# Wire-loading and take-out robot for a small moulding press

**Who needs it and why**
- Moulders who make plastic tree tips round a wire core. Today an operator sets two wires by hand and pulls two mouldings out in every cycle.
- We want a two-armed robot: one arm loads the wires, the other removes the mouldings.

**The job**
- Two upright wires per shot, 0.9 to 1.4 mm thick, up to 350 mm long, 50 to 140 mm apart.
- A wire may stand 2 mm out of place and must still be caught.
- Wire feeder and delivery shelf stand on opposite sides of the mould, each 400 to 450 mm from it. The two distances are set separately for each press.
- Vertical stroke: 550 mm for loading, 400 mm for removal.
- Rated load: 3 kg at each tool.
- Full cycle within 8 s.

**Fit and supply**
- Bolts to the existing stand: six M12, three at 150 mm pitch in each of two rows 30 mm apart.
- Working room: 2200 mm along the robot, 600 mm deep, 1000 mm above the stand's top face.
- Up to 90 kg without stand and cabinet.
- 230 V, 1600 W; air at 4 to 6 bar.

**Safety**
- Works inside the press's fence.
- An arm must not sink when power or air fails.
- The press may close only when both arms are clear, both mouldings are out and both wires are in.

**Business**
- 150 a year, middle price class.
- We are a small machine builder with sheet-metal and machining shops. There is no budget for moulds or press tools, and fitters assemble with hand tools.

The designer's answer:

**Two jobs over one mould**

The loader shuttles between feeder and mould, and the remover between mould and shelf. The cheapest layout is one carriage with both arms bolted to it. It would work if the two distances were equal, but they are set separately between 400 and 450 mm, so a rigid pair would miss one station by up to 50 mm. I give each arm its own carriage on one beam. They share rails and can't pass, which the job never asks for.

Each carriage gets 693 mm of travel. Between A's leftmost and B's rightmost tool position lie 1037 mm, and the job needs 900 at most. With carriage against buffer the tools stand 344 mm apart, so 400 leaves 56 mm.

Neither arm moves across the beam. Both hold their wires 168 mm ahead of its front face, so B closes on the line where A has let go.

**A beam that must not twist**

The arms hang in front, so the beam is loaded in torsion. Take B with 3 kg, about 11.5 kg by estimate, at the wire line 223 mm from the beam's middle, and 407 mm beyond the mounting plate. An open section with 7 mm walls would twist 0.004 rad, or 3 mm at a tool 780 mm below. That alone uses up the wire tolerance. The same walls closed into a tube give about 0.06 mm.

So the beam is a 110 x 50 x 8 steel tube, 1400 mm long, welded to an 8 mm plate that thickens the M12 threads to 16 mm. Welding pulls it, so 2 mm are faced off the top afterwards. A rib left standing sets the front rail straight, and the second rail is set parallel. The rails are size 15 with ball blocks, because the overhanging arms pull up on the rear one.

**Four equal drives**

1600 W divides into four 400 W servos. Each gives 1.27 N m, through a 5:1 reducer at 95 % and a 24-tooth, 5 mm pitch pulley: 1.27 x 5 x 0.95 x 2π / 0.12 = 315 N, and twice that at peak. Speed is 3000 / 60 / 5 x 0.12 = 1.2 m/s.

- Traverse: a loaded carriage of about 24.5 kg (estimate) brakes at 631 / 24.5 = 26 m/s², in 28 mm from full speed. Steel flags trip switches 50 mm before each end and 90 mm before the carriages meet.
- Lift B: 11.5 kg needs 113 N to hold.
- Lift A: with two stages, what hangs on the second counts double. Even if all 12.5 kg did, holding takes 245 N.

A moving belt loop for each carriage would need two tracks. Instead one fixed open belt serves both, and each pulley climbs along it between two idlers. These wrap it 170 degrees, so eleven teeth carry. The steel cords want back idlers of at least 40 mm, and the pulley's flange leaves 0.85 mm beside one of 40. The belt is jacked to 650 N, above one drive's peak force, so a single drive never slackens it. Both carriages braking hard the same way can; the idlers then keep the belt in the pulleys' teeth. That puts 1300 N on the reducer's shaft at rest, against 1500 N rated. One drive's peak pull toward a near anchor can briefly bring about 1900 N, and both drives' together more. That is over the rating, so before release the load from both drives must be worked out and the reducers given output bearings rated for it; a life test follows.

**Up and down**

Both arms use the same extruded aluminium column, 830 mm long. It carries its rail and belt, while blocks and drive stay on a 12 mm upright plate. B has one stage and 501 mm.

A gets 662 mm. A single stage would need a column of about 990 mm and still fit under the ceiling. I choose two stages, because A then takes the same column and rail as B, and its column moves at half the tool's speed. A belt looped round both column ends is clamped to the carriage behind and to a slide in front, so the slide goes twice as far. The price is a second belt and half the force at the tool. The inner arm is a 40 x 10 flat bar. With 3 kg held 55 mm ahead of it, it leans by 1620 x 402² / (2 x 69,000 x 3333) = 0.6 mm, constant enough to set out.

The lift servos have spring brakes. At the top, a spring also pushes a 10 mm steel pin under a lug on the column; air withdraws it. Below that point the brake alone holds.

**Holding a long thin wire**

A 0.9 mm wire pushed from above buckles. Over the 121 mm between the gripper's nose and a lower guide it stands only π²EI / L² = 4.3 N with free ends. Without the guide, the free length would run on down to the mould. So A has two crossbars: the upper carries the grippers, the lower the guides, and an air cylinder draws the upper down by 100 mm. The load rises as the gap closes, but the force that a real mould asks for has to be tested.

The jaws are case-hardened, with 90 degree vees and serrations across them. At 34 N a finger and a friction of 0.3, two grippers hold 4 x 34 x 0.3 x 1.41 = 57 N. The thickest wire rests on the vees' edges and gets about 50 N. Acetal funnels 7 mm wide lead each wire in; a 1.4 mm wire is caught from 2.8 mm aside. Gripper brackets slide along slots in the bars, which sets the spacing. B's two strippers push the mouldings off at 1.5 bar, 30 N each, so that a jam bends nothing costly.

**Made for 150 a year**

Most plates and brackets are milled from 6061, usually from two sides; the small steel ones are laser-cut, and most of them folded. Columns and crossbars are extrusions, whose dies cost little beside a mould; you have still to agree to that expense. Covers, trays and the beam's end caps are laser-cut and bent or rolled from 1.2 and 1.5 mm steel, then powder-coated. Idlers, axles and pins are turned. Guides, reducers, servos, pulleys, belts, cylinders, valves and drag chains are bought.

**Lines**

A wide chain behind the beam feeds each carriage, and a narrow one arches from there to the arm. The connector box takes the beam's back left of the middle, so the wide chains are fixed to either side of it. With the carriages at their ends, the bends stick out about 360 mm on the left and 220 mm on the right. I accept that; it sets the robot's working length.

**Assembly and service**

Rails go on the beam first, and carriages are built on the bench. The traverse belt is laced slack through each drive while its underside is open, and the carriage is then lowered onto its blocks. End stops and belt tension follow. Then each arm in turn gets its column, tool, chains, lines and cover. Hand tools do for this: parts are screwed, clipped or tied, and a vice or hammer seats the dowels, bearings and bushes. A carriage's cover lifts up and back after four screws. B's valve box comes off past its connected hoses.

**Check against the brief**

- Wires 0.9 to 1.4 mm: met. The closed vees lie 0.5 mm from the middle, where the thinnest wire needs 0.64.
- 350 mm long: met. It hangs 320 mm below B's funnel, and B can lift 491 mm from its lowest point.
- Spacing 50 to 140 mm: met. Gripper brackets are 28 mm wide, and at the widest they and the strippers' take 140 + 28 + 2 x 44 = 256 of the bar's 325 mm; the stripper forks are cut to suit the mould.
- 2 mm out of place: 2.8 mm on paper, 2.2 after A's lean; to be tested.
- Stations at 400 to 450 mm: met. Below 434 mm the carriages stand inside the 90 mm switch zone, so they must enter it slowly.
- Strokes: met, 642 and 491 mm to the working tops.
- 3 kg: the drives' rated force is enough to hold it, 245 of 315 N at worst; the reducer shafts' peak load is over their rating until they get the stronger bearings, and is then to be life-tested.
- Cycle: 7.0 s planned, to be tested.
- Stand: met, six M12 at 150 mm pitch in two rows 30 mm apart.
- Room: met, about 1980 mm long over the chains, 460 deep with 140 left for the plugs, and 880 above the stand with A's chain at its highest.
- Mass: about 78 kg estimated, to be weighed.
- Supply: met, four 400 W motors at 230 V, of which only two travel at a time in the planned cycle. With the 150 W control supply that makes 950 of 1600 W, before losses.
- Air at 4 to 6 bar: missed at 4 with the full 3 kg. The air units are rated at 5 bar, so the grip on the thickest wire falls to about 40 N, while 3 kg pulls about 42 N in A's planned lift, as the upper crossbar rises with it. A stronger gripper or a gentler lift must be settled before release.
- No sinking: the columns have brakes everywhere and pins at the top; brake holding to be tested. Missed for the air-driven parts: without air, A's upper crossbar can settle by 100 mm and B's stripper fingers by 200 mm. Before release the pusher and both strippers must get rod locks that grip without air, whose room and holding force are still to be worked out; the model doesn't have these locks yet.
- Press interlock: sensors at all four grippers, at the pusher and on both raised arms; to be tested with the press.
- Price class: not costed; the parts list has to be priced before release.

The belts run open, so the robot depends on the press's fence.

design.py (build123d, millimetres) builds the pieces and their assembly, and ends with product, the parts list, where each made piece names the folder of its shop programs. Part 1 of 5:

FILE: design.py
"""Twin-carriage take-out robot: arm A loads core wires into a mould, arm B lifts the mouldings out."""
import cmath
import math
from collections import defaultdict, namedtuple
from contextlib import contextmanager
from itertools import accumulate

from build123d import *


# x runs from the beam's left end and y from its front face; heights count from its top.
LEVEL = 646.5  # the beam's top over the stripper fingers
RIGHT, BACK, UP = Vector(1, 0, 0), Vector(0, 1, 0), Vector(0, 0, 1)
LEFT, FRONT, DOWN = -RIGHT, -BACK, -UP
BOTH = (-1, 1)

# Screws
PITCH = {2.5: 0.45, 3: 0.5, 4: 0.7, 5: 0.8, 6: 1, 12: 1.75}
WASHER_T = 0.5
WASHERS = {"Lock washer": (4.3, 8, WASHER_T), "Washer": (4.3, 8, WASHER_T), "Washer M5": (5.3, 10, 1), "Washer M6": (6.4, 12, 1.6)}
CLEARANCE = {2.5: 2.9, 3: 3.4, 4: 4.5, 5: 5.5, 6: 6.6}
COUNTERBORE = {2.5: 5, 3: 6, 4: 8, 5: 9, 6: 11}
CAP_HEAD = {2.5: (4.5, 2), 3: (5.5, 2.5), 4: (7, 3), 5: (8.5, 4), 6: (10, 5)}  # head, key
BUTTON_HEAD = {2.5: (4.7, 1.5), 3: (5.7, 2), 4: (7.6, 2.5), 5: (9.5, 3)}
DOWEL_D, DOWEL_L = 5, 16  # ISO 2338, m6
DOWEL_SLOT_W, DOWEL_SLOT_RUN, LEAD_IN = DOWEL_D + 0.02, 1, 0.5

# Sheet metal
COVER_T, TRAY_T, BRACKET_T, BEND_R = 1.2, 1.5, 2, 2

# Beam
BEAM_L, BEAM_W, TUBE_H, BEAM_WALL, BEAM_R = 1400, 110, 50, 8, 10
SKIM = 2  # the top is faced for the rails after welding
BEAM_H = TUBE_H - SKIM
MOUNT_AT, MOUNT_L, MOUNT_W, MOUNT_T = (610, 47), 420, 70, 8
STAND_HOLES = [(x, y) for x in (-150, 0, 150) for y in (-15, 15)]  # six M12 through plate and tube
CAP_OUT, CAP_LAP = 40, 18
CAP_PLAY = 0.25  # on each side, so that the coated cap slips over the painted tube
CAP_W = BEAM_W + 2 * CAP_PLAY
CAP_SCREWS = [(9, -12), (9, 12)]
CAP_SPARE_HOLES = [(-7, 12), (-25, 12)]
LEAD_HOLES_X, LEAD_HOLE_Z, LEAD_HOLE_D, TRUNK_HOLE_Z, TRUNK_HOLE_D = (34, 1372), -33, 8, -25, 16
STOP_FROM, STOP_TO, STOP_LOW, STOP_HIGH, STOP_BAR = -22, 44, 22, 42, 16
STOP_SCREWS = [(18, 12), (18, 98)]
END_BLOCK_AT, END_BLOCK_L, END_BLOCK_W, END_BLOCK_SCREWS = (1356, 72), 40, 20, (20, 33)
END_SWITCH_AT, END_SWITCH_SIZE, END_SWITCH_HOLES = (1292, 50), (30, 18, 10), [(6, -6), (6, 6)]  # TL-W5 proximity switch
END_LEAD_AT = (1328, 69)
BUFFER_Y = 10
BEAM_BUFFER, LIFT_BUFFER = (16, 25, 5, 8), (20, 15, 6, 10)  # diameter, height, stud, its length
SWITCH_PLATE_T, SWITCH_PLATE_H, SWITCH_PLATE_SCREWS = 3, 38, [(7, 27), (29, 27)]
SWITCH_W, SWITCH_L, SWITCH_SEAT, SWITCH_HOLES = 18, 36, 17, [(-5.25, -28), (5.25, -28)]  # SN04 proximity switch
HOME_SWITCH, SENSING_GAP = (52, 9), 2  # the switches sense steel up to 4
FLAG_W, FLAG_SCREWS, HOME_FLAG_Y = 17, (-3.5, 3.5), -13
FLAG_REACH, LONG_FLAG_REACH = 68, 108  # a carriage stops within 44; the flags trip 50 before an end, and 90 before the carriages meet
BEACON_AT, BEACON_D, BEACON_BASE_H, BEACON_DOME_H, BEACON_SCREWS = (45, -38), 54, 37, 43, (-17, 17)
BEACON_BRACKET_T, BEACON_STUD_L = 4, 16
DOME_THREAD, DOME_THREAD_L = 49, 5
TRAY_X, TRAY_L, TRAY_W, TRAY_Z = (20, 1070), 305, 80, -62
TRAY_SCREWS, TRAY_SCREW_Z, TRAY_CHAIN_X = (25, 152.5, 280), 36, (129, 70)
JUNCTION_X, JUNCTION_Z, JUNCTION_L, JUNCTION_W, JUNCTION_H, JUNCTION_TAB = 444, -36, 200, 60, 56, 18
JUNCTION_SCREWS = [(s * (JUNCTION_L / 2 + 11), z) for s in BOTH for z in (0, 18)]
SOCKET_X, SOCKET_WINDOW, SOCKET_FLANGE = (-48, 48), (65, 35), (93, 4, 43)  # bulkhead housing size 10B
SOCKET_SCREWS = [(x, z) for x in (-41.5, 41.5) for z in (-16, 16)]
BEAM_EARTH_AT, BOX_EARTH_Y = (-45, -30), 42
BOX_WINDOW = ((-52, 14), (0, 22))  # the beam's flat side closes it
SADDLES_X, SADDLE_Z, SADDLE_ROOM, SADDLE_WALL, SADDLE_SCREW = (700, 950), -18, (32, 18), 1.5, -17
GROMMET_D, GROMMET_Y, GROMMET_Z, GROMMET_LANE = 38, 29.5, -3, 8.5

# Ball guides, size 15 and miniature size 12
RAIL_W, RAIL_PITCH, RAIL_SEAT, GUIDE_H = 15, 60, 9.7, 28
DATUM_W, DATUM_H = 4, 1.5  # the rib against which a rail is set
DATUM_X = (RAIL_W + DATUM_W) / 2
BLOCK_L, BLOCK_W, BLOCK_THREAD, MINI_THREAD = 61.4, 34, 5, 3.5
BLOCK_HOLES = [(u, v) for u in (-13, 13) for v in (-13, 13)]
BEAM_RAIL_L, BEAM_RAILS_Y, COLUMN_RAIL_L = 1300, (15, 95), 820
MINI_RAIL_L, MINI_RAIL_Z, MINI_PITCH, MINI_SEAT, MINI_H = 195, -349, 25, 3.5, 13
MINI_HOLES = [(u, v) for u in (-10, 10) for v in (-10, 10)]

# Belt drives, HTD 5M: x along the belt, y from its land toward the pulley, z from the track
TOOTH_PITCH, TOOTH_H, BELT_BACK, CORD = 5, 2, 1.6, 0.57
BELT_W, BELT_Z = 20, 14
TRAVERSE_BELT_Y, TRAVERSE_BELT_X, TRAVERSE_BELT_L, LIFT_BELT_X = 35, 43, 1325, 10
PULLEY_TEETH, PULLEY_Y, PULLEY_W = 24, 30, 21  # eleven teeth carry, 29 N each for a cm of width at peak force
TOOTH_D, GROOVE_D, GROOVE_DEPTH, GROOVE_FLARE, TIP_R = 3, 3.2, 2.15, 6, 0.48  # ISO 13050 H5M
FLANGE_D, FLANGE_T, HUB_D, HUB_L = 42, 1.2, 25, 10.5
PULLEY_CAP_D, PULLEY_CAP_T, PULLEY_CAP_PILOT, PULLEY_CAP_SINK = 22, 2, 1.2, 11.2
IDLER_D, IDLER_W, IDLER_X, IDLER_LIP, IDLER_LIP_D = 40, 22, 41, 3, 25  # so near the pulley that the belt can't ride out of its teeth
IDLER_Y = BELT_BACK + IDLER_D / 2
IDLER_BEARING = (12, 17.1, 28, 8)  # 6001: bore, inner ring, outside, width
IDLER_SEAT = IDLER_BEARING[2] - 0.02  # N7
AXLE_SPIGOT_D, AXLE_SPIGOT_L, AXLE_SINK, AXLE_COLLAR_D, AXLE_COLLAR_L, AXLE_L = 11.95, 3.5, 13.5, 16, 6, 25.5
CLIP_GROOVE_D, CLIP_GROOVE_W, CLIP_T, CLIP_AT = 11.5, 1.1, 1, 22.1  # retaining ring DIN 471 12 x 1
CLIP_BACK, CLIP_OFFSET, CLIP_GAP, CLIP_EYE_D, CLIP_EYE_HOLE, CLIP_EYE_ANGLE = 1.8, 0.4, 2, 3.3, 1.7, 20
ANCHOR_Y, ANCHOR_H, ANCHOR_FOOT, ANCHOR_TAIL, ANCHOR_LIP = 24, 25.5, 10, 16, 1.2
FOOT_Y, FIXED_SCREWS, JACKED_SCREWS, TAKE_UP = 10, (-11.5, 0, 11.5), (-5.5, 5.5), 8
JACK, JACK_GRIP, JACK_SUNK = (19, 6), 9, 9.5
CLAMP_L, CLAMP_T, CLAMP_SEAT, GAP_W, GAP_DEPTH = 35, 7, 13.5, 3.2, TOOTH_H + 0.2
CLAMP_HEEL, CLAMP_SCREWS, SQUEEZE = 11, (-5, 5), 0.1
HEEL_X, TAIL_X = (CLAMP_L + CLAMP_HEEL) / 2, -CLAMP_L / 2 - CLAMP_HEEL - ANCHOR_TAIL
TENSION_L, TENSION_GAP, TENSION_SCREWS = 24, 8, (-6, 6)
SERVO_W, SHAFT_D, KEY_W, KEY_L, REDUCTION = 60, 14, 5, 18, 5
HUB_BORE, PILOT_D, KEYWAY_TO = SHAFT_D + 0.2, SHAFT_D - 0.1, SHAFT_D / 2 + 2.3
REDUCER_L, REDUCER_PILOT, REDUCER_PCD, SERVO_PILOT, SERVO_PCD = 66, 40, 52, 50, 70
STATOR_L, BRAKE_L, ENCODER_L, POWER_PLUG_Z, ENCODER_PLUG_Z, PLUG_OUT, PLUG_W = 62, 40, 24, 52, 12, 37, 18
HUB_SCREW = (11, 4, 57)  # draws the reducer's hub onto the motor's shaft
SERVO_TORQUE, SERVO_RPM, EFFICIENCY = 1.27, 3000, 0.95
SERVO_PEAK = 2 * SERVO_TORQUE  # the amplifiers' limit, which spares the belts' teeth
LEAD = PULLEY_TEETH * TOOTH_PITCH
TRAVERSE_SPEED, TOOL_SPEED = SERVO_RPM / 60 / REDUCTION * LEAD, 1000  # either tool rises at 1 m/s, which brings 6 J at most to a lift buffer

# Carriages: x from the middle of the column
Arm = namedtuple("Arm", "name x left right base_right blocks side motor_x chain_arm_x chain_x gussets cover_z lift belt_l stages")
ARM_A = Arm("A", 146, -46, 154, 278, (-13.5, 249), 1, 196, -14, 88, (80, 117), 86, (-140, 191), 550, 2)
ARM_B = Arm("B", 673, -113, 107, 107, (-80.5, 87), -1, -33, 81, -55, (-40, -77), 100, (-140, 361), 720, 1)
PLATE_T, UPRIGHT_Y, UPRIGHT_FROM, UPRIGHT_TO = 12, -32, -16, 242
UPRIGHT_BACK, BASE_TOP, BASE_MID = UPRIGHT_Y + PLATE_T, GUIDE_H + PLATE_T, GUIDE_H + PLATE_T / 2
BASE_FRONT, BASE_BACK, BASE_SCREWS, BASE_DOWELS = -4, 114, (10, 52, 68), (-15, 88)
LIFT_RAIL_X, LIFT_BLOCKS_Z, LIFT_DRIVE_Z = -15, (18, 170), 72
LIFT_STOPS_Z, LIFT_STOP_X, LIFT_STOP_SIZE, LIFT_STOP_SCREWS = (0, 142), 26, (26, 26, 12), (-8, 8)
GUSSET_T, GUSSET_L, GUSSET_H, GUSSET_SCREWS_Z, GUSSET_SCREWS_Y = 10, 46, 54, (73, 85), (-8, 17)
CHAIN_ARM_W, CHAIN_ARM_H, CHAIN_ARM_L, CHAIN_ARM_Z, CHAIN_ARM_SCREWS = 12, 25, 200, 89.5, (-6.5, 6.5)
COVER_BACK, COVER_CHAMFER, COVER_NOTCH, COVER_GATE, COVER_SCREW_IN = 192, (13, 34), (100, 150), (52, 8), 12
GRILLE_AT, GRILLE_RINGS, GRILLE_SLOT = (3, 161), (11, 20, 29), 4.5
HOOD_L, HOOD_H, HOOD_R, HOOD_FRONT, HOOD_W, HOOD_SCREWS = 122, 158, 25, 24, 90, (12, 45, 78)
HOOD_VENTS_Z = (39, 76, 113)
CATCH_X, CATCH_Z, CATCH_TUBE_AT = 86, 191, (72, 207.5)
CATCH_SWITCH_SIZE, CATCH_LEAD_AT = (22, 4, 3), (103, 173)
CATCH_SIZE, CATCH_STROKE, CATCH_ROD, CATCH_SCREWS = (34, 15, 24), 10, 16, [(-10, -9), (-10, 9)]  # free-mount cylinder, 10 bore
CATCH_BRACKET_X, CATCH_SEAT, CATCH_CHEEK, CATCH_BRACKET_SCREWS = (40, 83), 35.5, 10, (49, 71)
CATCH_PIN_X, CATCH_PIN_D, CATCH_PIN_L = 41, 10, 20
LUG_SIZE, LUG_SEAT, LUG_SCREWS, LUG_GAP, LUG_RAMP = (8, 16, 30), 3.7, (-7, 7), 2, (7, 20)
OVERTRAVEL = 10  # from a raised arm to its buffer
VALVE_SCREWS_Z, EARTH_Z, EARTH_LUG_T, EARTH_LUG_L = (104, 121), 55, 0.8, 15
CATCH_VALVE_W, CATCH_VALVE_D, CATCH_VALVE_Z = 26, 18, (97, 148)
BOARD_AT, BOARD_SIZE, BOARD_T, BOARD_LIFT, BOARD_PLUG_H = (25, 155), (80, 60), 1.6, 8, 7
BOARD_HOLES = [(x, y) for x in (-35, 35) for y in (-25, 25)]
BOARD_PLUGS = {"cabinet": (0, -22), "arm": (0, 22), "arm up": (-31, -12), "neighbour": (31, -12), "catch": (-31, 12), "pin": (-31, -2)}
UP_SWITCH_AT, UP_SWITCH_LEAD = (LIFT_BELT_X + ANCHOR_Y + SENSING_GAP, -40), (100, -5)
SWITCH_TAB_X, SWITCH_TAB_Z = (34, 76), -51
NEAR_SWITCH_AT, NEAR_BRACKET_SCREWS, NEAR_SWITCH_X, NEAR_SWITCH_Z = (-104, 115), (-45, -61), -15, 48
FLAG_DROP = BASE_MID - HOME_SWITCH[1] - SENSING_GAP
END_FLAG_Z = END_SWITCH_SIZE[2] + SENSING_GAP + FLAG_DROP
NEAR_FLAG_AT = (NEAR_SWITCH_AT[1] - SWITCH_W / 2 - HOOD_FRONT, NEAR_SWITCH_Z + SENSING_GAP + FLAG_DROP)  # on the hood

# Columns
COLUMN_W, COLUMN_D, COLUMN_L, COLUMN_Z = 60, 30, 830, -65
COLUMN_Y = UPRIGHT_Y - GUIDE_H - COLUMN_D / 2
COLUMN_FRONT, COLUMN_TOP, COLUMN_FOOT = COLUMN_Y - COLUMN_D / 2, COLUMN_Z + COLUMN_L / 2, COLUMN_Z - COLUMN_L / 2
COLUMN_PORTS, COLUMN_CAP_T = (-15, 15), 4
SLOT_W, SLOT_LIP, SLOT_ROOM, SLOT_DEPTH, NUT_W, NUT_T = 6.2, 2, 11, 7, 10, 4  # slot 6
END_NOSE = (30, 10)  # keeps the guide blocks on their rails if a belt breaks
END_PLATE_T, BUMPER_SIZE, BUMPER_SCREWS = 10, (22, 30, 18), [(15, -10), (15, 10)]

# Second stage of arm A
LOOP_X, LOOP_W, LOOP_CENTRES = -52, 25, 770
END_TEETH, END_PULLEY_W, END_FLANGE_D, END_PIN_D, END_RACE_D = 20, 28, 35, 8, 11.5
LOOP_R = round(END_TEETH * TOOTH_PITCH / math.tau - CORD, 2) + BELT_BACK
FORK_W, FORK_CHEEK, FORK_BRIDGE, FORK_SCREWS = 42, 6, 8, (-9, 9)
FORK_GAP, FORK_JACKS = 5, (-10, 10)  # the top fork is set by 1.5 each way to tension the belt
FORK_AXLE = (COLUMN_L - LOOP_CENTRES - FORK_GAP) / 2
LOOP_CLAMP_H, LOOP_CLAMP_T, LOOP_PLATE_W, LOOP_LEG = 35, 6, 38, (19, 27)
LOOP_CLAMP_D = COLUMN_D / 2 + GUIDE_H - LOOP_R
LOOP_SCREWS = [(x, z) for x in (-15, 15) for z in (-10, 10)]
LOOP_LEG_SCREWS = [(sum(LOOP_LEG) / 2, z) for z in (-7, 7)]
LOOP_ANCHOR_Z, LOOP_SLIDE_Z = 70, -50
SLIDE_W, SLIDE_T, SLIDE_FROM, SLIDE_TO, SLIDE_BLOCKS_Z = 68, 8, -155, 10, (-21, -90)
SLIDE_Y = COLUMN_FRONT - GUIDE_H
OUTRIGGER_X, OUTRIGGER_H, OUTRIGGER_T, OUTRIGGER_SCREWS = 27, 26, 6, (-7, 7)
INNER_W, INNER_T, INNER_FROM, INNER_TO = 40, 10, -567, -123
INNER_SCREWS = [(x, z) for x in (-12, 12) for z in (-147, -131)]
INNER_DOWELS_Z, REBATE = (-149, -129), 2  # they square the inner arm and the lower bar

# Tool of arm A
BAR_T, BAR_H, BAR_L, LOWER_BAR_H, LOWER_BAR_L = 15, 30, 325, 20, 330
UPPER_BAR_Z, LOWER_BAR_Z, LOWER_BAR_SCREWS, WIRES_X = -322, -557, (-13, 13), (-76, 76)
VALVES_A_Z, VALVES_A_SIZE, VALVES_A_SCREWS = -191, (38, 37, 60), [(-15, 0), (15, 0)]
VALVE_SIZE, VALVE_COVER_H, VALVE_COVER_D, VALVE_COVER_SCREWS = (10, 16, 44), 66, 49, (-27, 27)
PUSHER_X, PUSHER_Y, PUSHER_STROKE, PUSH_ROD_D, PUSH_ROD_L = -47, -6, 100, 10, 126
PUSH_BLOCK_H, PUSH_EAR_W, PUSH_BLOCK_SCREWS, PUSH_GUIDE_Z = 28, 26, [(-26, -10), (22, -10)], -276
FOOT_H, FOOT_SCREWS = 13, (-10, 10)
STRIP_W, STRIP_T, STRIP_SLOTS_X, STRIP_SLOT_Z = 28, 6, (-5.5, 5.5), 48  # side by side, the wires are 28 apart
PAD_T, PAD_Z = 7, (12, 42)
GRIPPER_SIZE, GRIPPER_SCREWS, JAW_STROKE, GRIP_NEWTONS = (30, 23.6, 44), [(-8, 33), (8, 33)], 3, 34
GRIPPER_Y, GRIPPER_PORT = -PAD_T - GRIPPER_SIZE[0] / 2, (4.5, -18, 34)
FINGER_X, FINGER_T, FINGER_HOLES_Z = 5.6, 4, (-3.3, -9)
JAW_SIZE, JAW_TOP, JAW_GROOVE, JAW_LEAD, SERRATION, SERRATIONS_Z = (5.5, 6, 18), -0.5, 0.4, 1.5, 0.3, range(-16, -11)
HEAD_Z, HEAD_D, HEAD_L, HEAD_NOSE_D, HEAD_NOSE_L, HEAD_NOSE_R = -398, 28, 30, 26, 13, 4
HEAD_SLOT, HEAD_SLOT_DEPTH, HEAD_SCREWS, HEAD_SCREW_SEAT = 9, 15, (-9, 9), 12
WIRE_HOLE, FUNNEL_D = 1.6, 7
SENSOR_D, SENSOR_L, SENSOR_FACE, SENSOR_Z, SENSOR_SCREW_X = 4, 25, 1.3, 7, 7  # from the mouth of a funnel
BAR_Y = SLIDE_Y - MINI_H  # both gripper bars lie in this plane, so that B takes what A has set
WIRE_Y = BAR_Y - BAR_T + GRIPPER_Y
WIRE_GUIDE_H, WIRE_GUIDE_NOSE, WIRE_GUIDE_SCREWS = 16, 10, (-9, 9)
HOSE_TIE_AT, HOSE_TIE_WAY = (3, -130, -227), Vector(1, -0.3, -0.9)

# Tool of arm B
TOOL_W, TOOL_T, TOOL_FROM, TOOL_TO, TOOL_TONGUE = 220, 8, -475, -320, -235
TOOL_SCREWS_Z, TOOL_SPARE_HOLES = (-243, -254, -275, -292, -310, -465), [(-15, -292), (-15, -310)]
TOOL_Y = COLUMN_FRONT - TOOL_T
BOX_W, BOX_D, BOX_SCREWS_Z, BOX_SCREWS_X = 154, 48, (-463, -340), (-60, 25)
BOX_NOTCH, BOX_NOTCH_Z, BOX_NOTCH_R = (34, 36), -380, 5
VALVES_B_AT, VALVES_B_SIZE, VALVES_B_SCREWS = (-38, -395), (76, 39, 70), [(-32, -15), (32, -15)]
REGULATOR_SIZE, REGULATOR_KNOB, STRIPPER_BAR = (30, 23, 24), (18, 18), 1.5  # at 1.5 bar a stalled stripper's rod bears 70 MPa
TOOL_BAR_X, TOOL_BAR_Z, STEM_SIZE = -72, -560, (45, 20, 57)
BRIDGE_T, BRIDGE_BACK, BRIDGE_SET = 8, -62, 10  # its slots set the bar by 5 each way across the beam
BRIDGE_SCREWS = [(x, -10.5) for x in (-50, 40, 130)]  # in the bar
BRIDGE_TOP = TOOL_BAR_Z + BAR_H / 2 + BRIDGE_T
STAYS_X, STAY_W, STAY_L, STAY_SCREWS_Z = (-100, 100), 20, 107, (-453, -438)
GRIPPER_B_Z = -609
FUNNEL_SIZE, FUNNEL_Z, FUNNEL_SCREWS = (24, 28, 11), -19, (-6.5, 6.5)
STRIPPERS_X, STRIPPER_Y, STRIPPER_Z, STRIPPER_STROKE = (-136, 136), -28, -48.5, 200
GUIDE_ROD_AT, GUIDE_ROD_D, BUSH_D = (9, 13.5), 5, 7
GUIDE_RODS = {"Left guide rod": 360, "Right guide rod": 260}
STRIPPER_T, STRIPPER_FORK, STRIPPER_GAP = 6, (46, 80), 7  # cut to suit the mould
STRIPPER_BRACKET_W, STRIPPER_BRACKET_T, STRIPPER_SCREWS, STRIPPER_ROWS = 44, 6, (-15, 15), (-10, 0, 10)
STRIPPER_PORTS, REED_W, REED_Z, TIE_Z, TIE_EYE = (FRONT, RIGHT.rotate(Axis.Z, 20)), 6, 24, 124, (13, 6)

# Round cylinders, ISO 6432, 16 bore
NOSE_D, NOSE_PITCH, NOSE_L, NOSE_HOLE, NOSE_GRIP, NOSE_NUT = 16, 1.5, 17, 16.2, 8, (22, 6)
CYLINDER_DEAD, CYLINDER_D, BARREL_D, ROD_D, ROD_OUT, ROD_THREAD = 56, 20, 17.3, 6, 38, 16

# Push-in fittings and plugs on the valves: the line's diameter, the place and the way out
Port = namedtuple("Port", "d at way")
FITTING_D, FITTING_L = {2: 6, 2.5: 6, 4: 8, 6: 11, 8: 14}, 7
CATCH_PORTS = {"supply": Port(8, (0, 18, 135), BACK), "coil": Port(2.5, (9, 18, 144), BACK), "catch": Port(4, (0, 14, 148), UP),
               **{f"line {k}": Port(6, (x, 6, 148), UP) for k, x in enumerate((-6.5, 6.5))}}
PORTS_A = {**{f"line {k}": Port(6, (x, -14, 30), UP) for k, x in enumerate((-13, 0, 13))},
           **{f"gripper {k}": Port(4, (x, y, 30), UP) for k, (y, x) in enumerate((y, x) for y in (-33, -24.5) for x in (-13.5, -4.5))},
           "sensor 0": Port(2, (4.5, -33, 30), UP), "sensor 1": Port(2, (4.5, -24.5, 30), UP), "reed": Port(2.5, (13.5, -33, 30), UP),
           "rise": Port(4, (13.5, -24.5, 30), UP), "push": Port(4, (4.5, -24.5, -30), DOWN)}
PORTS_B = {**{f"line {k}": Port(6, (x, -12, 35), UP) for k, x in enumerate((-30, -17, -4))},
           **{f"{name} {k}": Port(d, (side * VALVES_B_SIZE[0] / 2, y, z), RIGHT * side) for k, side in enumerate(BOTH)
              for name, d, y, z in (("reed", 2.5, -8, 25), ("strip", 4, -18, 25), ("sensor", 2, -8, 15), ("return", 4, -18, 15),
                                    ("open", 4, -8, 5), ("shut", 4, -18, 5))}}

# Drag chains: pitch, outside and inside sizes, pivot, pivots in the bend, screws of the end links
Chain = namedtuple("Chain", "name pitch w h inner_w inner_h pin bend hole_at holes")
WIDE = Chain("Wide", 43, 66, 36, 50, 26, 13, 4.4, 24, (-15, 15))
NARROW = Chain("Narrow", 30, 40, 24, 28, 18, 7, 5.5, 56, (-7, 7))
WIDE_Y, WIDE_LINKS, NARROW_LINKS, CHAIN_PLAY = 150, {"A": 22, "B": 18}, 31, 1
NARROW_FIXED_Z, NARROW_MOVING_Z = 320, {"A": 47, "B": -208}
CHANNEL_FROM, CHANNEL_L, CHANNEL_SCREWS = 5, 106, [(-9, -96), (9, -96)]
WIDE_LANE, NARROW_LANE, GRIP_T, GRIP_AT = 13, 8, 3, (12, 11)
WIDE_ROW, EARTH_LANE = 4.5, 1.6
LINES = {NARROW: [(6, 0, NARROW_LANE * lane) for lane in (-1, 0, 1)],
         WIDE: [(7, WIDE_ROW * row, WIDE_LANE * lane) for row in BOTH for lane in (-1, 0, 1)]
         + [(8, WIDE_ROW, 0)] + [(3, 0, WIDE_LANE * EARTH_LANE * side) for side in BOTH]}

TRAVEL_A = STOP_TO + BEAM_BUFFER[1] - ARM_A.x - ARM_A.left
TRAVEL_B = END_BLOCK_AT[0] - BEAM_BUFFER[1] - ARM_B.x - ARM_B.right
CARRIAGE_GAP = ARM_B.x + ARM_B.left - BEAM_BUFFER[1] - ARM_A.x - ARM_A.base_right


# ---------------------------------------------------------------- Features

HOLE_TABLE = []  # every machined hole, as it is drawn


def block(x, y, z, mode=Mode.ADD):
    """A box between two values along each axis."""
    with Locations((sum(x) / 2, sum(y) / 2, sum(z) / 2)):
        Box(abs(x[1] - x[0]), abs(y[1] - y[0]), abs(z[1] - z[0]), mode=mode)


def about(width, middle=0):
    return middle - width / 2, middle + width / 2


def rod(d, start, way, length, mode=Mode.ADD):
    with Locations(Plane(Vector(start) + way * length / 2, z_dir=way)):
        Cylinder(d / 2, length, mode=mode)


def drilled(d, points, way, depth, counterbore=None, countersink=None, **finishing):
    """Holes that enter at the points and run along the way."""
    with Locations(*[Plane(Vector(p), z_dir=way) for p in points]):
        entering = dict(align=(Align.CENTER, Align.CENTER, Align.MIN), mode=Mode.SUBTRACT)
        Cylinder(d / 2, depth, **entering)
        if counterbore:
            Cylinder(counterbore[0] / 2, counterbore[1], **entering)
        if countersink:
            Cone(countersink / 2, d / 2, (countersink - d) / 2, **entering)
        if "tap" in finishing:
            Cylinder(finishing["tap"] / 2, finishing["thread"], **entering)
    HOLE_TABLE.extend(dict(at=tuple(p), way=tuple(way), d=d, depth=depth, counterbore=counterbore,
                           countersink=countersink, **finishing) for p in points)


def cleared(size, points, way, depth, sunk=0):
    drilled(CLEARANCE[size], points, way, depth, counterbore=(COUNTERBORE[size], sunk) if sunk else None)


def tapped(size, points, way, depth, blind=False, pitch=None, counterbore=None):
    pitch = pitch or PITCH[size]
    drilled(round(size - pitch, 2), points, way, depth + 3 * pitch * blind, counterbore, tap=size, thread=depth, pitch=pitch)


def reamed(d, points, way, depth):
    """H7 holes with a lead-in."""
    drilled(d, points, way, depth, countersink=d + 2 * LEAD_IN, ream=True)


def dowel_slot(at, along, way, depth):
    """A short slot with a lead-in, whose flanks fit a dowel."""
    mouth = DOWEL_SLOT_W + 2 * LEAD_IN
    for width, deep, taper in ((DOWEL_SLOT_W, depth, 0), (mouth, LEAD_IN, 45)):
        with BuildSketch(Plane(at, x_dir=along, z_dir=way)) as slot:
            SlotCenterToCenter(DOWEL_SLOT_RUN, width)
        extrude(slot.sketch, deep, taper=taper, mode=Mode.SUBTRACT)
    HOLE_TABLE.append(dict(at=tuple(at), way=tuple(way), d=DOWEL_SLOT_W, depth=depth, counterbore=None, countersink=mouth, along=along))


def dowel_seats(points, way, depth):
    """A hole locates the piece on one dowel; a slot in line with it squares the piece on the other, whatever their distance."""
    hole, slot = map(Vector, points)
    reamed(DOWEL_D, [hole], way, depth)
    dowel_slot(slot, (slot - hole).normalized(), way, depth)


def front_plane(y=0):
    """Sketches in x and z, which are extruded toward the front."""
    return Plane.XZ.offset(-y)


def folded(plane, points, thickness, span, radius=BEND_R):
    """A bent strip: the points follow the middle of the sheet, the span lies along the plane's normal."""
    with BuildSketch(plane.offset(span[0])) as section:
        with BuildLine():
            FilletPolyline(*points, radius=radius + thickness / 2)
        trace(line_width=thickness)
    extrude(section.sketch, span[1] - span[0], dir=plane.z_dir)


def turned(points):
    """A body of revolution about z through (diameter, z)."""
    with BuildSketch(Plane.XZ) as section:
        Polygon(*[(d / 2, z) for d, z in points], align=None)
    revolve(section.sketch.faces(), Axis.Z)


def t_slot(x, y, facing):
    """Cuts a slot that opens at (x, y) toward that angle."""
    with Locations(Location((x, y), facing)):
        Rectangle(2 * SLOT_LIP, SLOT_W, mode=Mode.SUBTRACT)
        with Locations((-(SLOT_LIP + SLOT_DEPTH) / 2, 0)):
            RectangleRounded(SLOT_DEPTH - SLOT_LIP, SLOT_ROOM, 0.4, mode=Mode.SUBTRACT)


def stations(length, pitch):
    """Evenly spaced places about the middle of a length."""
    count = math.ceil(length / pitch)
    return [(k - (count - 1) / 2) * pitch for k in range(count)]


def corners(circle):
    half = circle / 2 * math.cos(math.radians(45))
    return [(a * half, b * half) for a in BOTH for b in BOTH]


def pulley_d(teeth):
    return round(teeth * TOOTH_PITCH / math.pi - 2 * CORD, 2)


def anchor_screws(centres):
    return [*JACKED_SCREWS, *[centres + x for x in FIXED_SCREWS]]


def carriage_blocks(arm):
    return [(x, y) for x in arm.blocks for y in BEAM_RAILS_Y]


def earth_x(arm):
    return min(arm.gussets) + 12


def raised(arm):
    return arm.lift[1] - OVERTRAVEL


def tray_chain_x(arm):
    return TRAY_X[arm is ARM_B] + TRAY_CHAIN_X[arm is ARM_B]


def cover_screws(arm):
    return arm.cover_z + COVER_SCREW_IN, UPRIGHT_TO - COVER_SCREW_IN


# ---------------------------------------------------------------- Beam

def make_beam():
    with BuildPart() as beam:
        with BuildSketch(Plane.YZ):
            with Locations((BEAM_W / 2, SKIM - TUBE_H / 2)):
                RectangleRounded(BEAM_W, TUBE_H, BEAM_R)
                RectangleRounded(BEAM_W - 2 * BEAM_WALL, TUBE_H - 2 * BEAM_WALL, BEAM_R - BEAM_WALL, mode=Mode.SUBTRACT)
        extrude(amount=BEAM_L)
        split(bisect_by=Plane.XY, keep=Keep.BOTTOM)
        block((0, BEAM_L), about(DATUM_W, BEAM_RAILS_Y[0] + DATUM_X), (0, DATUM_H))
        tapped(4, [(BEAM_L / 2 + x, y, 0) for y in BEAM_RAILS_Y for x in stations(BEAM_RAIL_L, RAIL_PITCH)], DOWN, BEAM_WALL - SKIM)
        anchors = [(TRAVERSE_BELT_X + x, TRAVERSE_BELT_Y + FOOT_Y) for x in anchor_screws(TRAVERSE_BELT_L)]
        stops = STOP_SCREWS + [(END_BLOCK_AT[0] + x, END_BLOCK_AT[1]) for x in END_BLOCK_SCREWS]
        tapped(5, [(x, y, 0) for x, y in anchors + stops], DOWN, BEAM_WALL - SKIM)
        tapped(3, [(END_SWITCH_AT[0] + x, END_SWITCH_AT[1] + y, 0) for x, y in END_SWITCH_HOLES], DOWN, BEAM_WALL - SKIM)
        drilled(LEAD_HOLE_D, [(*END_LEAD_AT, 0)], DOWN, BEAM_WALL - SKIM)
        for y, way in ((0, BACK), (BEAM_W, FRONT)):
            tapped(4, [(end, y, z - BEAM_H / 2) for x, z in CAP_SCREWS for end in (x, BEAM_L - x)], way, BEAM_WALL)
        drilled(LEAD_HOLE_D, [(x, 0, LEAD_HOLE_Z) for x in LEAD_HOLES_X], BACK, BEAM_WALL)
        drilled(4.2, [(HOME_SWITCH[0] + x, 0, HOME_SWITCH[1] + z) for x, z in SWITCH_HOLES], BACK, BEAM_WALL)  # room for screw tips
        # Trays, connector box, earth, the way for the leads inside the tube, and the stand
        tapped(5, [(tray + x, BEAM_W, TRAY_Z + TRAY_SCREW_Z) for tray in TRAY_X for x in TRAY_SCREWS], FRONT, BEAM_WALL)
        tapped(4, [(JUNCTION_X + x, BEAM_W, JUNCTION_Z + z) for x, z in JUNCTION_SCREWS], FRONT, BEAM_WALL)
        tapped(4, [(x, BEAM_W, SADDLE_Z + SADDLE_SCREW) for x in SADDLES_X], FRONT, BEAM_WALL)
        tapped(4, [(JUNCTION_X + BEAM_EARTH_AT[0], BEAM_W, BEAM_EARTH_AT[1])], FRONT, BEAM_WALL)
        drilled(TRUNK_HOLE_D, [(JUNCTION_X, BEAM_W, TRUNK_HOLE_Z)], FRONT, BEAM_WALL)
        tapped(12, [(MOUNT_AT[0] + x, MOUNT_AT[1] + y, -BEAM_H) for x, y in STAND_HOLES], UP, BEAM_WALL)
    return beam.part


def make_mounting_plate():
    with BuildPart() as plate:
        block(about(MOUNT_L), about(MOUNT_W), (-MOUNT_T, 0))
        tapped(12, [(x, y, -MOUNT_T) for x, y in STAND_HOLES], UP, MOUNT_T)
    return plate.part


def make_cap_nose():
    with BuildPart() as nose:
        with BuildSketch(front_plane()):
            SlotOverall(2 * CAP_OUT, BEAM_H)
            SlotOverall(2 * (CAP_OUT - TRAY_T), BEAM_H - 2 * TRAY_T, mode=Mode.SUBTRACT)
        extrude(amount=CAP_W / 2, both=True)
        split(bisect_by=Plane.YZ, keep=Keep.BOTTOM)
    return nose.part


def make_cap_cheek():
    with BuildPart() as cheek:
        with BuildSketch(front_plane()):
            SlotOverall(2 * CAP_OUT, BEAM_H)
            split(bisect_by=Plane.YZ, keep=Keep.BOTTOM)
            Rectangle(CAP_LAP, BEAM_H, align=(Align.MIN, Align.CENTER))
            with Locations(*CAP_SCREWS, *CAP_SPARE_HOLES):
                Circle(CLEARANCE[4] / 2, mode=Mode.SUBTRACT)
        extrude(amount=TRAY_T / 2, both=True)
    return cheek.part


def make_end_stop():
    """Carries the left buffer and the traverse belt's jack screw."""
    with BuildPart() as stop:
        with BuildSketch() as plan:
            Polygon((STOP_FROM, 0), (STOP_TO, 0), (STOP_TO, 20), (STOP_FROM + STOP_BAR, 20), (STOP_FROM + STOP_BAR, 88),
                    (26, 88), (26, BEAM_W - 2), (STOP_FROM, BEAM_W - 2), align=None)
            fillet(plan.vertices().group_by(Axis.X)[1], 7)
        extrude(amount=STOP_HIGH)
        block((STOP_FROM, STOP_TO), (20, BEAM_W), (STOP_LOW, STOP_HIGH), Mode.SUBTRACT)
        for (x, y), high in zip(STOP_SCREWS, (STOP_HIGH, STOP_LOW)):
            cleared(5, [(x, y, high)], DOWN, high, sunk=high - 14)
        tapped(5, [(x, 0, z) for x, z in SWITCH_PLATE_SCREWS], BACK, 10, blind=True)
        tapped(5, [(STOP_TO, BUFFER_Y, BASE_MID)], LEFT, 9, blind=True)
        cleared(4, [(STOP_FROM, TRAVERSE_BELT_Y + JACK[0], JACK[1])], RIGHT, STOP_BAR, sunk=JACK_SUNK)
    return stop.part


def make_end_block():
    with BuildPart() as stop:
        block((0, END_BLOCK_L), about(END_BLOCK_W), (0, STOP_HIGH))
        cleared(5, [(x, 0, STOP_HIGH) for x in END_BLOCK_SCREWS], DOWN, STOP_HIGH, sunk=STOP_HIGH - 14)
        tapped(5, [(0, 0, BASE_MID)], RIGHT, 10, blind=True)
    return stop.part


def make_switch_plate():
    x, z = HOME_SWITCH
    left, right = about(SWITCH_W + 2, x)
    with BuildPart() as plate:
        with BuildSketch(front_plane()) as outline:
            Polygon((STOP_FROM - 4, 1), (left, 1), (left, z - SWITCH_L), (right, z - SWITCH_L), (right, z + 3),
                    (STOP_TO, z + 3), (STOP_TO, SWITCH_PLATE_H), (STOP_FROM - 4, SWITCH_PLATE_H), align=None)
            fillet(outline.vertices(), 2)
            with Locations(*SWITCH_PLATE_SCREWS):
                Circle(CLEARANCE[5] / 2, mode=Mode.SUBTRACT)
        extrude(amount=SWITCH_PLATE_T)
        tapped(3, [(x + a, -SWITCH_PLATE_T, z + b) for a, b in SWITCH_HOLES], BACK, SWITCH_PLATE_T)
    return plate.part


def switch_flag(reach):
    """Passes over a proximity switch; the slots set the gap."""
    half = SWITCH_PLATE_T / 2
    with BuildPart() as flag:
        folded(front_plane(), [(half, 6.5), (half, half - FLAG_DROP), (reach, half - FLAG_DROP)], SWITCH_PLATE_T, about(FLAG_W), 3)
        with BuildSketch(Plane.YZ):
            with Locations(*[(y, 0) for y in FLAG_SCREWS]):
                SlotCenterToCenter(3, CLEARANCE[3], rotation=90)
        extrude(amount=SWITCH_PLATE_T, mode=Mode.SUBTRACT)
    return flag.part


def make_switch_flag():
    return switch_flag(FLAG_REACH)


def make_long_flag():
    return switch_flag(LONG_FLAG_REACH)


def make_beacon_bracket():
    """Shares the right cap's screws; their holes are drilled after bending."""
    (x, y), half = BEACON_AT, BEACON_BRACKET_T / 2
    face, root, leg = -TRAY_T - half, -TRAY_T - 2 * BEACON_BRACKET_T, 25
    with BuildPart() as bracket:
        folded(Plane.YZ, [(face, -44), (face, -half), (y, -half)], BEACON_BRACKET_T, (-CAP_LAP, leg), BEACON_BRACKET_T)
        split(bisect_by=front_plane(root), keep=Keep.BOTTOM)
        with BuildSketch():
            Polygon((-CAP_LAP, root), (-CAP_LAP, root - 10), (x - 12, y - 21), (x, y), (leg, y), (leg, root), align=None)
            with Locations((x, y)):
                Circle(BEACON_D / 2 - 2)
                Circle(5, mode=Mode.SUBTRACT)
                with Locations(*[(a, 0) for a in BEACON_SCREWS]):
                    Circle(CLEARANCE[4] / 2, mode=Mode.SUBTRACT)
        extrude(amount=-BEACON_BRACKET_T)
        cleared(4, [(-a, -TRAY_T, z - BEAM_H / 2) for a, z in CAP_SCREWS], FRONT, BEACON_BRACKET_T)
    return bracket.part


def make_chain_tray():
    half = TRAY_T / 2
    with BuildPart() as tray:
        folded(Plane.YZ, [(half, 46), (half, half), (TRAY_W - half, half), (TRAY_W - half, 24)], TRAY_T, (0, TRAY_L))
        for x in TRAY_SCREWS:
            rod(CLEARANCE[5], (x, 0, TRAY_SCREW_Z), BACK, TRAY_T, Mode.SUBTRACT)
        with Locations(*[(x, WIDE_Y - BEAM_W + y) for x in TRAY_CHAIN_X for y in WIDE.holes]):
            Hole(CLEARANCE[4] / 2)
    return tray.part


def make_connector_box():
    end, top, back = (JUNCTION_L - TRAY_T) / 2, (JUNCTION_H - TRAY_T) / 2, JUNCTION_W - TRAY_T / 2
    relief, tab = TRAY_T + BEND_R + 1, JUNCTION_L / 2 + JUNCTION_TAB
    with BuildPart() as box:
        hat = [(-tab, TRAY_T / 2), (-end, TRAY_T / 2), (-end, back), (end, back), (end, TRAY_T / 2), (tab, TRAY_T / 2)]
        folded(Plane.XY, hat, TRAY_T, about(JUNCTION_H - 2 * relief))
        folded(Plane.YZ, [(0, -top), (back, -top), (back, top), (0, top)], TRAY_T, about(JUNCTION_L - 2 * relief))
        for side in BOTH:
            block(about(JUNCTION_L), (0, JUNCTION_W - relief), about(TRAY_T, side * top))
            block(about(TRAY_T, side * end), (relief, JUNCTION_W - relief), about(JUNCTION_H - 2 * TRAY_T - 0.5))
        with BuildSketch(front_plane(JUNCTION_W)):
            with Locations(*[(x, 0) for x in SOCKET_X]):
                RectangleRounded(*SOCKET_WINDOW, 2)
                with Locations(*SOCKET_SCREWS):
                    Circle(CLEARANCE[4] / 2)
            with Locations(*JUNCTION_SCREWS):
                Circle(CLEARANCE[5] / 2)
        extrude(amount=JUNCTION_W, mode=Mode.SUBTRACT)
        rod(GROMMET_D, (-tab, GROMMET_Y, GROMMET_Z), RIGHT, 2 * tab, Mode.SUBTRACT)
        rod(CLEARANCE[4], (0, BOX_EARTH_Y, 0), UP, JUNCTION_H, Mode.SUBTRACT)
    return box.part


def make_box_back():
    """Shuts the connector box toward the beam, and where it hangs below it."""
    with BuildPart() as back:
        block(about(JUNCTION_L + 2 * JUNCTION_TAB), (0, TRAY_T), about(JUNCTION_H))
        block(BOX_WINDOW[0], (0, TRAY_T), BOX_WINDOW[1], Mode.SUBTRACT)
        for x, z in JUNCTION_SCREWS:
            rod(CLEARANCE[4], (x, 0, z), BACK, TRAY_T, Mode.SUBTRACT)
    return back.part


# ---------------------------------------------------------------- Belt drives

def make_pulley_cap():
    """The shaft's end screw draws it against the pulley."""
    high = PULLEY_CAP_T + PULLEY_CAP_PILOT
    with BuildPart() as cap:
        turned([(0, 0), (PULLEY_CAP_D, 0), (PULLEY_CAP_D, PULLEY_CAP_T), (PILOT_D, PULLEY_CAP_T), (PILOT_D, high - 0.3),
                (PILOT_D - 0.6, high), (0, high)])
        drilled(CLEARANCE[5], [(0, 0, 0)], UP, high, countersink=PULLEY_CAP_SINK)
    return cap.part


def make_idler():
    seat = IDLER_SEAT
    with BuildPart() as idler:
        turned([(IDLER_LIP_D, 0), (IDLER_D, 0), (IDLER_D, IDLER_W - 0.5), (IDLER_D - 1, IDLER_W), (seat + 1, IDLER_W),
                (seat, IDLER_W - 0.5), (seat, IDLER_LIP), (IDLER_LIP_D, IDLER_LIP)])
    return idler.part


def make_idler_axle():
    journal, groove_end = IDLER_BEARING[0], CLIP_AT + CLIP_GROOVE_W
    with BuildPart() as axle:
        turned([(0, -AXLE_SPIGOT_L), (AXLE_SPIGOT_D - 1, -AXLE_SPIGOT_L), (AXLE_SPIGOT_D, 0.5 - AXLE_SPIGOT_L), (AXLE_SPIGOT_D, 0),
                (AXLE_COLLAR_D, 0), (AXLE_COLLAR_D, AXLE_COLLAR_L), (journal, AXLE_COLLAR_L), (journal, CLIP_AT),
                (CLIP_GROOVE_D, CLIP_AT), (CLIP_GROOVE_D, groove_end), (journal, groove_end), (journal, AXLE_L - 0.5),
                (journal - 1, AXLE_L), (0, AXLE_L)])
        tapped(6, [(0, 0, -AXLE_SPIGOT_L)], UP, 9, blind=True)
    return axle.part


def belt_seat(x):
    """Two lips that line the belt up, and the holes for its clamp's screws."""
    for span in zip((0, ANCHOR_H), about(BELT_W + 0.1, BELT_Z)):
        block(about(CLAMP_L - 1), (BELT_BACK - ANCHOR_LIP, BELT_BACK), span)
    cleared(5, [(x, ANCHOR_Y, BELT_Z + z) for z in CLAMP_SCREWS], FRONT, ANCHOR_Y - BELT_BACK, sunk=ANCHOR_Y - CLAMP_SEAT)


def make_fixed_anchor():
    with BuildPart() as anchor:
        block((-CLAMP_L / 2, CLAMP_L / 2 + CLAMP_HEEL), (BELT_BACK, ANCHOR_Y), (0, ANCHOR_H))
        cleared(5, [(x, FOOT_Y, ANCHOR_H) for x in FIXED_SCREWS], DOWN, ANCHOR_H, sunk=ANCHOR_H - ANCHOR_FOOT)
        belt_seat(HEEL_X)
    return anchor.part


def make_belt_anchor():
    """The jack screw draws it along its slot, which is longer than a tooth's pitch."""
    slot = JACKED_SCREWS[1] - JACKED_SCREWS[0] + TAKE_UP
    with BuildPart() as anchor:
        block((TAIL_X, CLAMP_L / 2), (BELT_BACK, ANCHOR_Y), (0, ANCHOR_H))
        for width, floor in ((COUNTERBORE[5], ANCHOR_FOOT), (CLEARANCE[5], 0)):
            with BuildSketch(Plane.XY.offset(floor)):
                with Locations((0, FOOT_Y)):
                    SlotCenterToCenter(slot, width)
            extrude(amount=ANCHOR_H, mode=Mode.SUBTRACT)
        belt_seat(-HEEL_X)
        tapped(4, [(TAIL_X, *JACK)], RIGHT, JACK_GRIP + TAKE_UP / 2 + 1, blind=True)
    return anchor.part


def make_belt_clamp():
    """Holds seven teeth. Its screws pass beyond the belt's end, through a heel that is lower than the belt's back."""
    with BuildPart() as clamp:
        block(about(CLAMP_L), (-CLAMP_T, 0), about(BELT_W))
        block(about(CLAMP_HEEL, -HEEL_X), (-CLAMP_T, BELT_BACK - SQUEEZE), about(BELT_W))
        for x in stations(CLAMP_L, TOOTH_PITCH):
            block(about(GAP_W, x), (-GAP_DEPTH, 0), about(BELT_W), Mode.SUBTRACT)
        tapped(5, [(-HEEL_X, BELT_BACK - SQUEEZE, z) for z in CLAMP_SCREWS], FRONT, CLAMP_T + BELT_BACK - SQUEEZE)
    return clamp.part


def make_tension_block():
    with BuildPart() as tensioner:
        block(about(TENSION_L), (4, ANCHOR_Y), (0, ANCHOR_FOOT))
        cleared(5, [(x, FOOT_Y, ANCHOR_FOOT) for x in TENSION_SCREWS], DOWN, ANCHOR_FOOT)
        cleared(4, [(-TENSION_L / 2, *JACK)], RIGHT, TENSION_L)
    return tensioner.part


# ---------------------------------------------------------------- Carriages

def drive_seat(plane):
    """Spigot bore, screw holes and idler seats of one drive; the plane lies on the belt's side of the plate."""
    at, way = plane.from_local_coords, plane.z_dir
    reamed(REDUCER_PILOT, [at((0, PULLEY_Y, PLATE_T))], -way, PLATE_T)
    cleared(5, [at((x, PULLEY_Y + y, 0)) for x, y in corners(REDUCER_PCD)], way, PLATE_T, sunk=5.5)
    seats = [at((side * IDLER_X, IDLER_Y, 0)) for side in BOTH]
    drilled(CLEARANCE[6], [seat + way * PLATE_T for seat in seats], -way, PLATE_T, countersink=AXLE_SINK)
    drilled(IDLER_BEARING[0], seats, way, AXLE_SPIGOT_L + 0.5, countersink=IDLER_BEARING[0] + 0.6, flat=True)


def carriage_base(arm):
    with BuildPart() as base:
        block((arm.left, arm.base_right), (UPRIGHT_BACK, BASE_BACK), (0, PLATE_T))
        if arm is ARM_A:
            with BuildSketch():
                with Locations((arm.right, BASE_FRONT)):
                    RectangleRounded(arm.base_right, 40, 7, align=(Align.MIN, Align.MAX))
            extrude(amount=PLATE_T, mode=Mode.SUBTRACT)
            tapped(4, [(arm.base_right, HOOD_FRONT + y, PLATE_T / 2) for y in HOOD_SCREWS], LEFT, 8, blind=True)
            tapped(3, [(arm.left, HOME_FLAG_Y + y, PLATE_T / 2) for y in FLAG_SCREWS], RIGHT, 8, blind=True)
        else:
            tapped(5, [(arm.left, BUFFER_Y, PLATE_T / 2)], RIGHT, 10, blind=True)
            tapped(4, [(NEAR_SWITCH_AT[0], NEAR_SWITCH_AT[1] + y, PLATE_T) for y in NEAR_BRACKET_SCREWS], DOWN, PLATE_T)
            tapped(3, [(arm.base_right, END_SWITCH_AT[1] + y, END_FLAG_Z - GUIDE_H) for y in FLAG_SCREWS], LEFT, 8, blind=True)
        drive_seat(Plane((arm.motor_x, TRAVERSE_BELT_Y, 0), x_dir=RIGHT, z_dir=UP))
        cleared(4, [(x + a, y + b, PLATE_T) for x, y in carriage_blocks(arm) for a, b in BLOCK_HOLES], DOWN, PLATE_T, sunk=4.5)
        cleared(4, [(x, y, 0) for x in arm.gussets for y in GUSSET_SCREWS_Y], UP, PLATE_T, sunk=4.5)
        drilled(7, [(UP_SWITCH_LEAD[0], UPRIGHT_BACK / 2, PLATE_T)], DOWN, PLATE_T)
        tapped(6, [(x, UPRIGHT_BACK, PLATE_T / 2) for x in BASE_SCREWS], BACK, 13, blind=True)
        reamed(DOWEL_D, [(x, UPRIGHT_BACK, PLATE_T / 2) for x in BASE_DOWELS], BACK, 10)
    return base.part

def make_base_a():
    return carriage_base(ARM_A)


def make_base_b():
    return carriage_base(ARM_B)


def upright(arm):
    """Carries the lift's blocks and drive; its front face is y = 0."""
    def behind(points):
        return [(x, PLATE_T, z) for x, z in points]

    with BuildPart() as plate:
        with BuildSketch(front_plane(PLATE_T)) as outline:
            with Locations((arm.left, UPRIGHT_FROM)):
                Rectangle(arm.right - arm.left, UPRIGHT_TO - UPRIGHT_FROM - 1, align=Align.MIN)
            with Locations((SWITCH_TAB_X[0], SWITCH_TAB_Z)):
                Rectangle(SWITCH_TAB_X[1] - SWITCH_TAB_X[0], UPRIGHT_FROM - SWITCH_TAB_Z, align=Align.MIN)
            outer = [v for v in outline.vertices() if round(v.X) not in SWITCH_TAB_X or v.Y < UPRIGHT_FROM - 1]
            fillet(outer, 4)
            fillet([outline.vertices().sort_by_distance((x, UPRIGHT_FROM, 0))[0] for x in SWITCH_TAB_X], 7)
        extrude(amount=PLATE_T)
        for width, depth in ((COUNTERBORE[4], 4.5), (CLEARANCE[4], PLATE_T)):
            with BuildSketch(front_plane(depth)):
                with Locations(*[(x, z) for x in arm.gussets for z in GUSSET_SCREWS_Z]):
                    SlotCenterToCenter(7, width)
            extrude(amount=depth, mode=Mode.SUBTRACT)
        drive_seat(Plane((LIFT_BELT_X, 0, LIFT_DRIVE_Z), x_dir=UP, z_dir=BACK))
        cleared(6, [(x, 0, BASE_MID) for x in BASE_SCREWS], BACK, PLATE_T, sunk=6.5)
        dowel_seats(behind((x, BASE_MID) for x in BASE_DOWELS), FRONT, 9)
        cleared(5, behind((arm.side * x, CATCH_Z) for x in CATCH_BRACKET_SCREWS), FRONT, PLATE_T, sunk=5.5)
        cleared(5, [(arm.chain_arm_x, 0, CHAIN_ARM_Z + z) for z in CHAIN_ARM_SCREWS], BACK, PLATE_T, sunk=5.5)
        cleared(5, behind((LIFT_STOP_X + x, z) for z in LIFT_STOPS_Z for x in LIFT_STOP_SCREWS), FRONT, PLATE_T, sunk=5.5)
        held = [(LIFT_RAIL_X + a, z + b) for z in LIFT_BLOCKS_Z for a, b in BLOCK_HOLES]
        if arm is ARM_A:
            held += [(LOOP_X + x, LOOP_ANCHOR_Z + z) for x, z in LOOP_LEG_SCREWS]
            drilled(CLEARANCE[5], behind((LOOP_X + x, LOOP_ANCHOR_Z + z) for x, z in LOOP_SCREWS if x > 0), FRONT, PLATE_T)  # for the key
        cleared(4, behind(held), FRONT, PLATE_T, sunk=4.5)
        small = [(BOARD_AT[0] + x, BOARD_AT[1] + z) for x, z in BOARD_HOLES]
        small += [(UP_SWITCH_AT[0] - b, UP_SWITCH_AT[1] + a) for a, b in SWITCH_HOLES]
        tapped(3, behind(small), FRONT, PLATE_T)
        large = [(arm.chain_x + x, NARROW_FIXED_Z + z) for x, z in CHANNEL_SCREWS]
        large += [(arm.gussets[1], z) for z in VALVE_SCREWS_Z] + [(earth_x(arm), EARTH_Z)]
        tapped(4, behind(large), FRONT, PLATE_T)
        drilled(7, behind([*[(arm.side * x, z) for x, z in (CATCH_TUBE_AT, CATCH_LEAD_AT)], UP_SWITCH_LEAD]), FRONT, PLATE_T)
        for x, way in ((arm.left, RIGHT), (arm.right, LEFT)):
            tapped(4, [(x, PLATE_T / 2, z) for z in cover_screws(arm)], way, 8, blind=True)
    return plate.part


def make_upright_a():
    return upright(ARM_A)


def make_upright_b():
    return upright(ARM_B)


def make_gusset():
    with BuildPart() as gusset:
        with BuildSketch(Plane.YZ):
            Polygon((0, 0), (GUSSET_L, 0), (GUSSET_L, 18), (18, GUSSET_H), (0, GUSSET_H), align=None)
        extrude(amount=GUSSET_T / 2, both=True)
        tapped(4, [(0, 0, z - BASE_TOP) for z in GUSSET_SCREWS_Z], BACK, 10, blind=True)
        tapped(4, [(0, y - UPRIGHT_BACK, 0) for y in GUSSET_SCREWS_Y], UP, 10, blind=True)
    return gusset.part


def make_chain_arm():
    with BuildPart() as arm:
        block(about(CHAIN_ARM_W), (0, CHAIN_ARM_L), about(CHAIN_ARM_H))
        tapped(5, [(0, 0, z) for z in CHAIN_ARM_SCREWS], BACK, 11, blind=True)
        tapped(4, [(0, WIDE_Y - UPRIGHT_BACK + y, CHAIN_ARM_H / 2) for y in WIDE.holes], DOWN, 9, blind=True)
    return arm.part


def carriage_cover(arm):
    half, relief = COVER_T / 2, COVER_T + BEND_R + 1
    left, right, top, back = arm.left - half, arm.right + half, UPRIGHT_TO + half, COVER_BACK - half
    ridge, knee = back - COVER_CHAMFER[0], top - COVER_CHAMFER[1]
    chain_wall = left if arm is ARM_A else right
    with BuildPart() as cover:
        folded(Plane.YZ, [(ridge - 4, top), (ridge, top), (back, knee), (back, arm.cover_z)], COVER_T, (left + 1, right - 1))
        for x in (left, right):
            rod(10, (x - relief, ridge, top), RIGHT, 2 * relief, Mode.SUBTRACT)
        folded(front_plane(), [(left, top - 10), (left, top), (right, top), (right, top - 10)], COVER_T, (3 - ridge, -UPRIGHT_Y))
        with BuildSketch(Plane.YZ.offset(left), Plane.YZ.offset(right)):
            Polygon((UPRIGHT_Y, arm.cover_z), (COVER_BACK, arm.cover_z), (COVER_BACK, knee),
                    (ridge + 2, top - relief), (UPRIGHT_Y, top - relief), align=None)
        extrude(amount=half, both=True)
        for z in cover_screws(arm):
            rod(CLEARANCE[4], (left - half, UPRIGHT_Y + PLATE_T / 2, z), RIGHT, right - left + COVER_T, Mode.SUBTRACT)
        block(about(COVER_GATE[0], arm.chain_x), (UPRIGHT_Y, COVER_GATE[1]), about(COVER_T, top), Mode.SUBTRACT)
        block(about(COVER_T, chain_wall), (COVER_NOTCH[0], COVER_BACK), (arm.cover_z, COVER_NOTCH[1]), Mode.SUBTRACT)
        if arm is ARM_A:
            lip = UPRIGHT_Y - BEND_R - half
            folded(Plane.XY, [(left, UPRIGHT_Y + 1), (left, lip), (arm.left + 9, lip)], COVER_T, (arm.cover_z, top - relief - 2))
            block(about(COVER_T, right), (90, 114), (arm.cover_z, 192), Mode.SUBTRACT)  # way to the traverse motor
        else:
            with BuildSketch(Plane.YZ.offset(left)):
                with Locations(GRILLE_AT):
                    for ring in reversed(GRILLE_RINGS):
                        Circle(ring + GRILLE_SLOT / 2)
                        Circle(ring - GRILLE_SLOT / 2, mode=Mode.SUBTRACT)
                    for angle in (0, 90):
                        Rectangle(70, GRILLE_SLOT, rotation=angle, mode=Mode.SUBTRACT)
                    Circle(GRILLE_SLOT)
            extrude(amount=half, both=True, mode=Mode.SUBTRACT)
    return cover.part


def make_cover_a():
    return carriage_cover(ARM_A)


def make_cover_b():
    return carriage_cover(ARM_B)


def make_motor_hood():
    half = COVER_T / 2
    with BuildPart() as hood:
        folded(front_plane(), [(-HOOD_L, HOOD_H + half), (half, HOOD_H + half), (half, -PLATE_T)], COVER_T, (-HOOD_W, 0), HOOD_R)
        for y in HOOD_SCREWS:
            rod(CLEARANCE[4], (0, y, -PLATE_T / 2), RIGHT, COVER_T, Mode.SUBTRACT)
        for y in FLAG_SCREWS:
            rod(CLEARANCE[3], (0, NEAR_FLAG_AT[0] + y, NEAR_FLAG_AT[1]), RIGHT, COVER_T, Mode.SUBTRACT)
    return hood.part


def make_hood_cheek():
    with BuildPart() as cheek:
        with BuildSketch(front_plane()) as outline:
            with Locations((-HOOD_L, 0)):
                Rectangle(HOOD_L + COVER_T, HOOD_H + COVER_T, align=Align.MIN)
            fillet(outline.vertices().group_by(Axis.Y)[-1].sort_by(Axis.X)[-1], HOOD_R + COVER_T)
            with Locations(*[(-HOOD_L / 2, z) for z in HOOD_VENTS_Z]):
                SlotOverall(HOOD_L - 22, 5, mode=Mode.SUBTRACT)
        extrude(amount=COVER_T)
    return cheek.part


def make_switch_bracket():
    half = SWITCH_PLATE_T / 2
    with BuildPart() as bracket:
        folded(Plane.YZ, [(min(NEAR_BRACKET_SCREWS) - 7, half), (half, half), (half, NEAR_SWITCH_Z - 10)], SWITCH_PLATE_T, (NEAR_SWITCH_X - 10, 7), 3)
        with Locations(*[(0, y) for y in NEAR_BRACKET_SCREWS]):
            Hole(CLEARANCE[4] / 2)
        tapped(3, [(NEAR_SWITCH_X + x, 0, NEAR_SWITCH_Z + z) for x, z in SWITCH_HOLES], BACK, SWITCH_PLATE_T)
    return bracket.part


def make_stop_block():
    width, depth, height = LIFT_STOP_SIZE
    with BuildPart() as stop:
        block(about(width), (-depth, 0), about(height))
        tapped(5, [(x, 0, 0) for x in LIFT_STOP_SCREWS], FRONT, 15, blind=True)
        tapped(LIFT_BUFFER[2], [(0, -depth / 2, height / 2)], DOWN, height)
    return stop.part
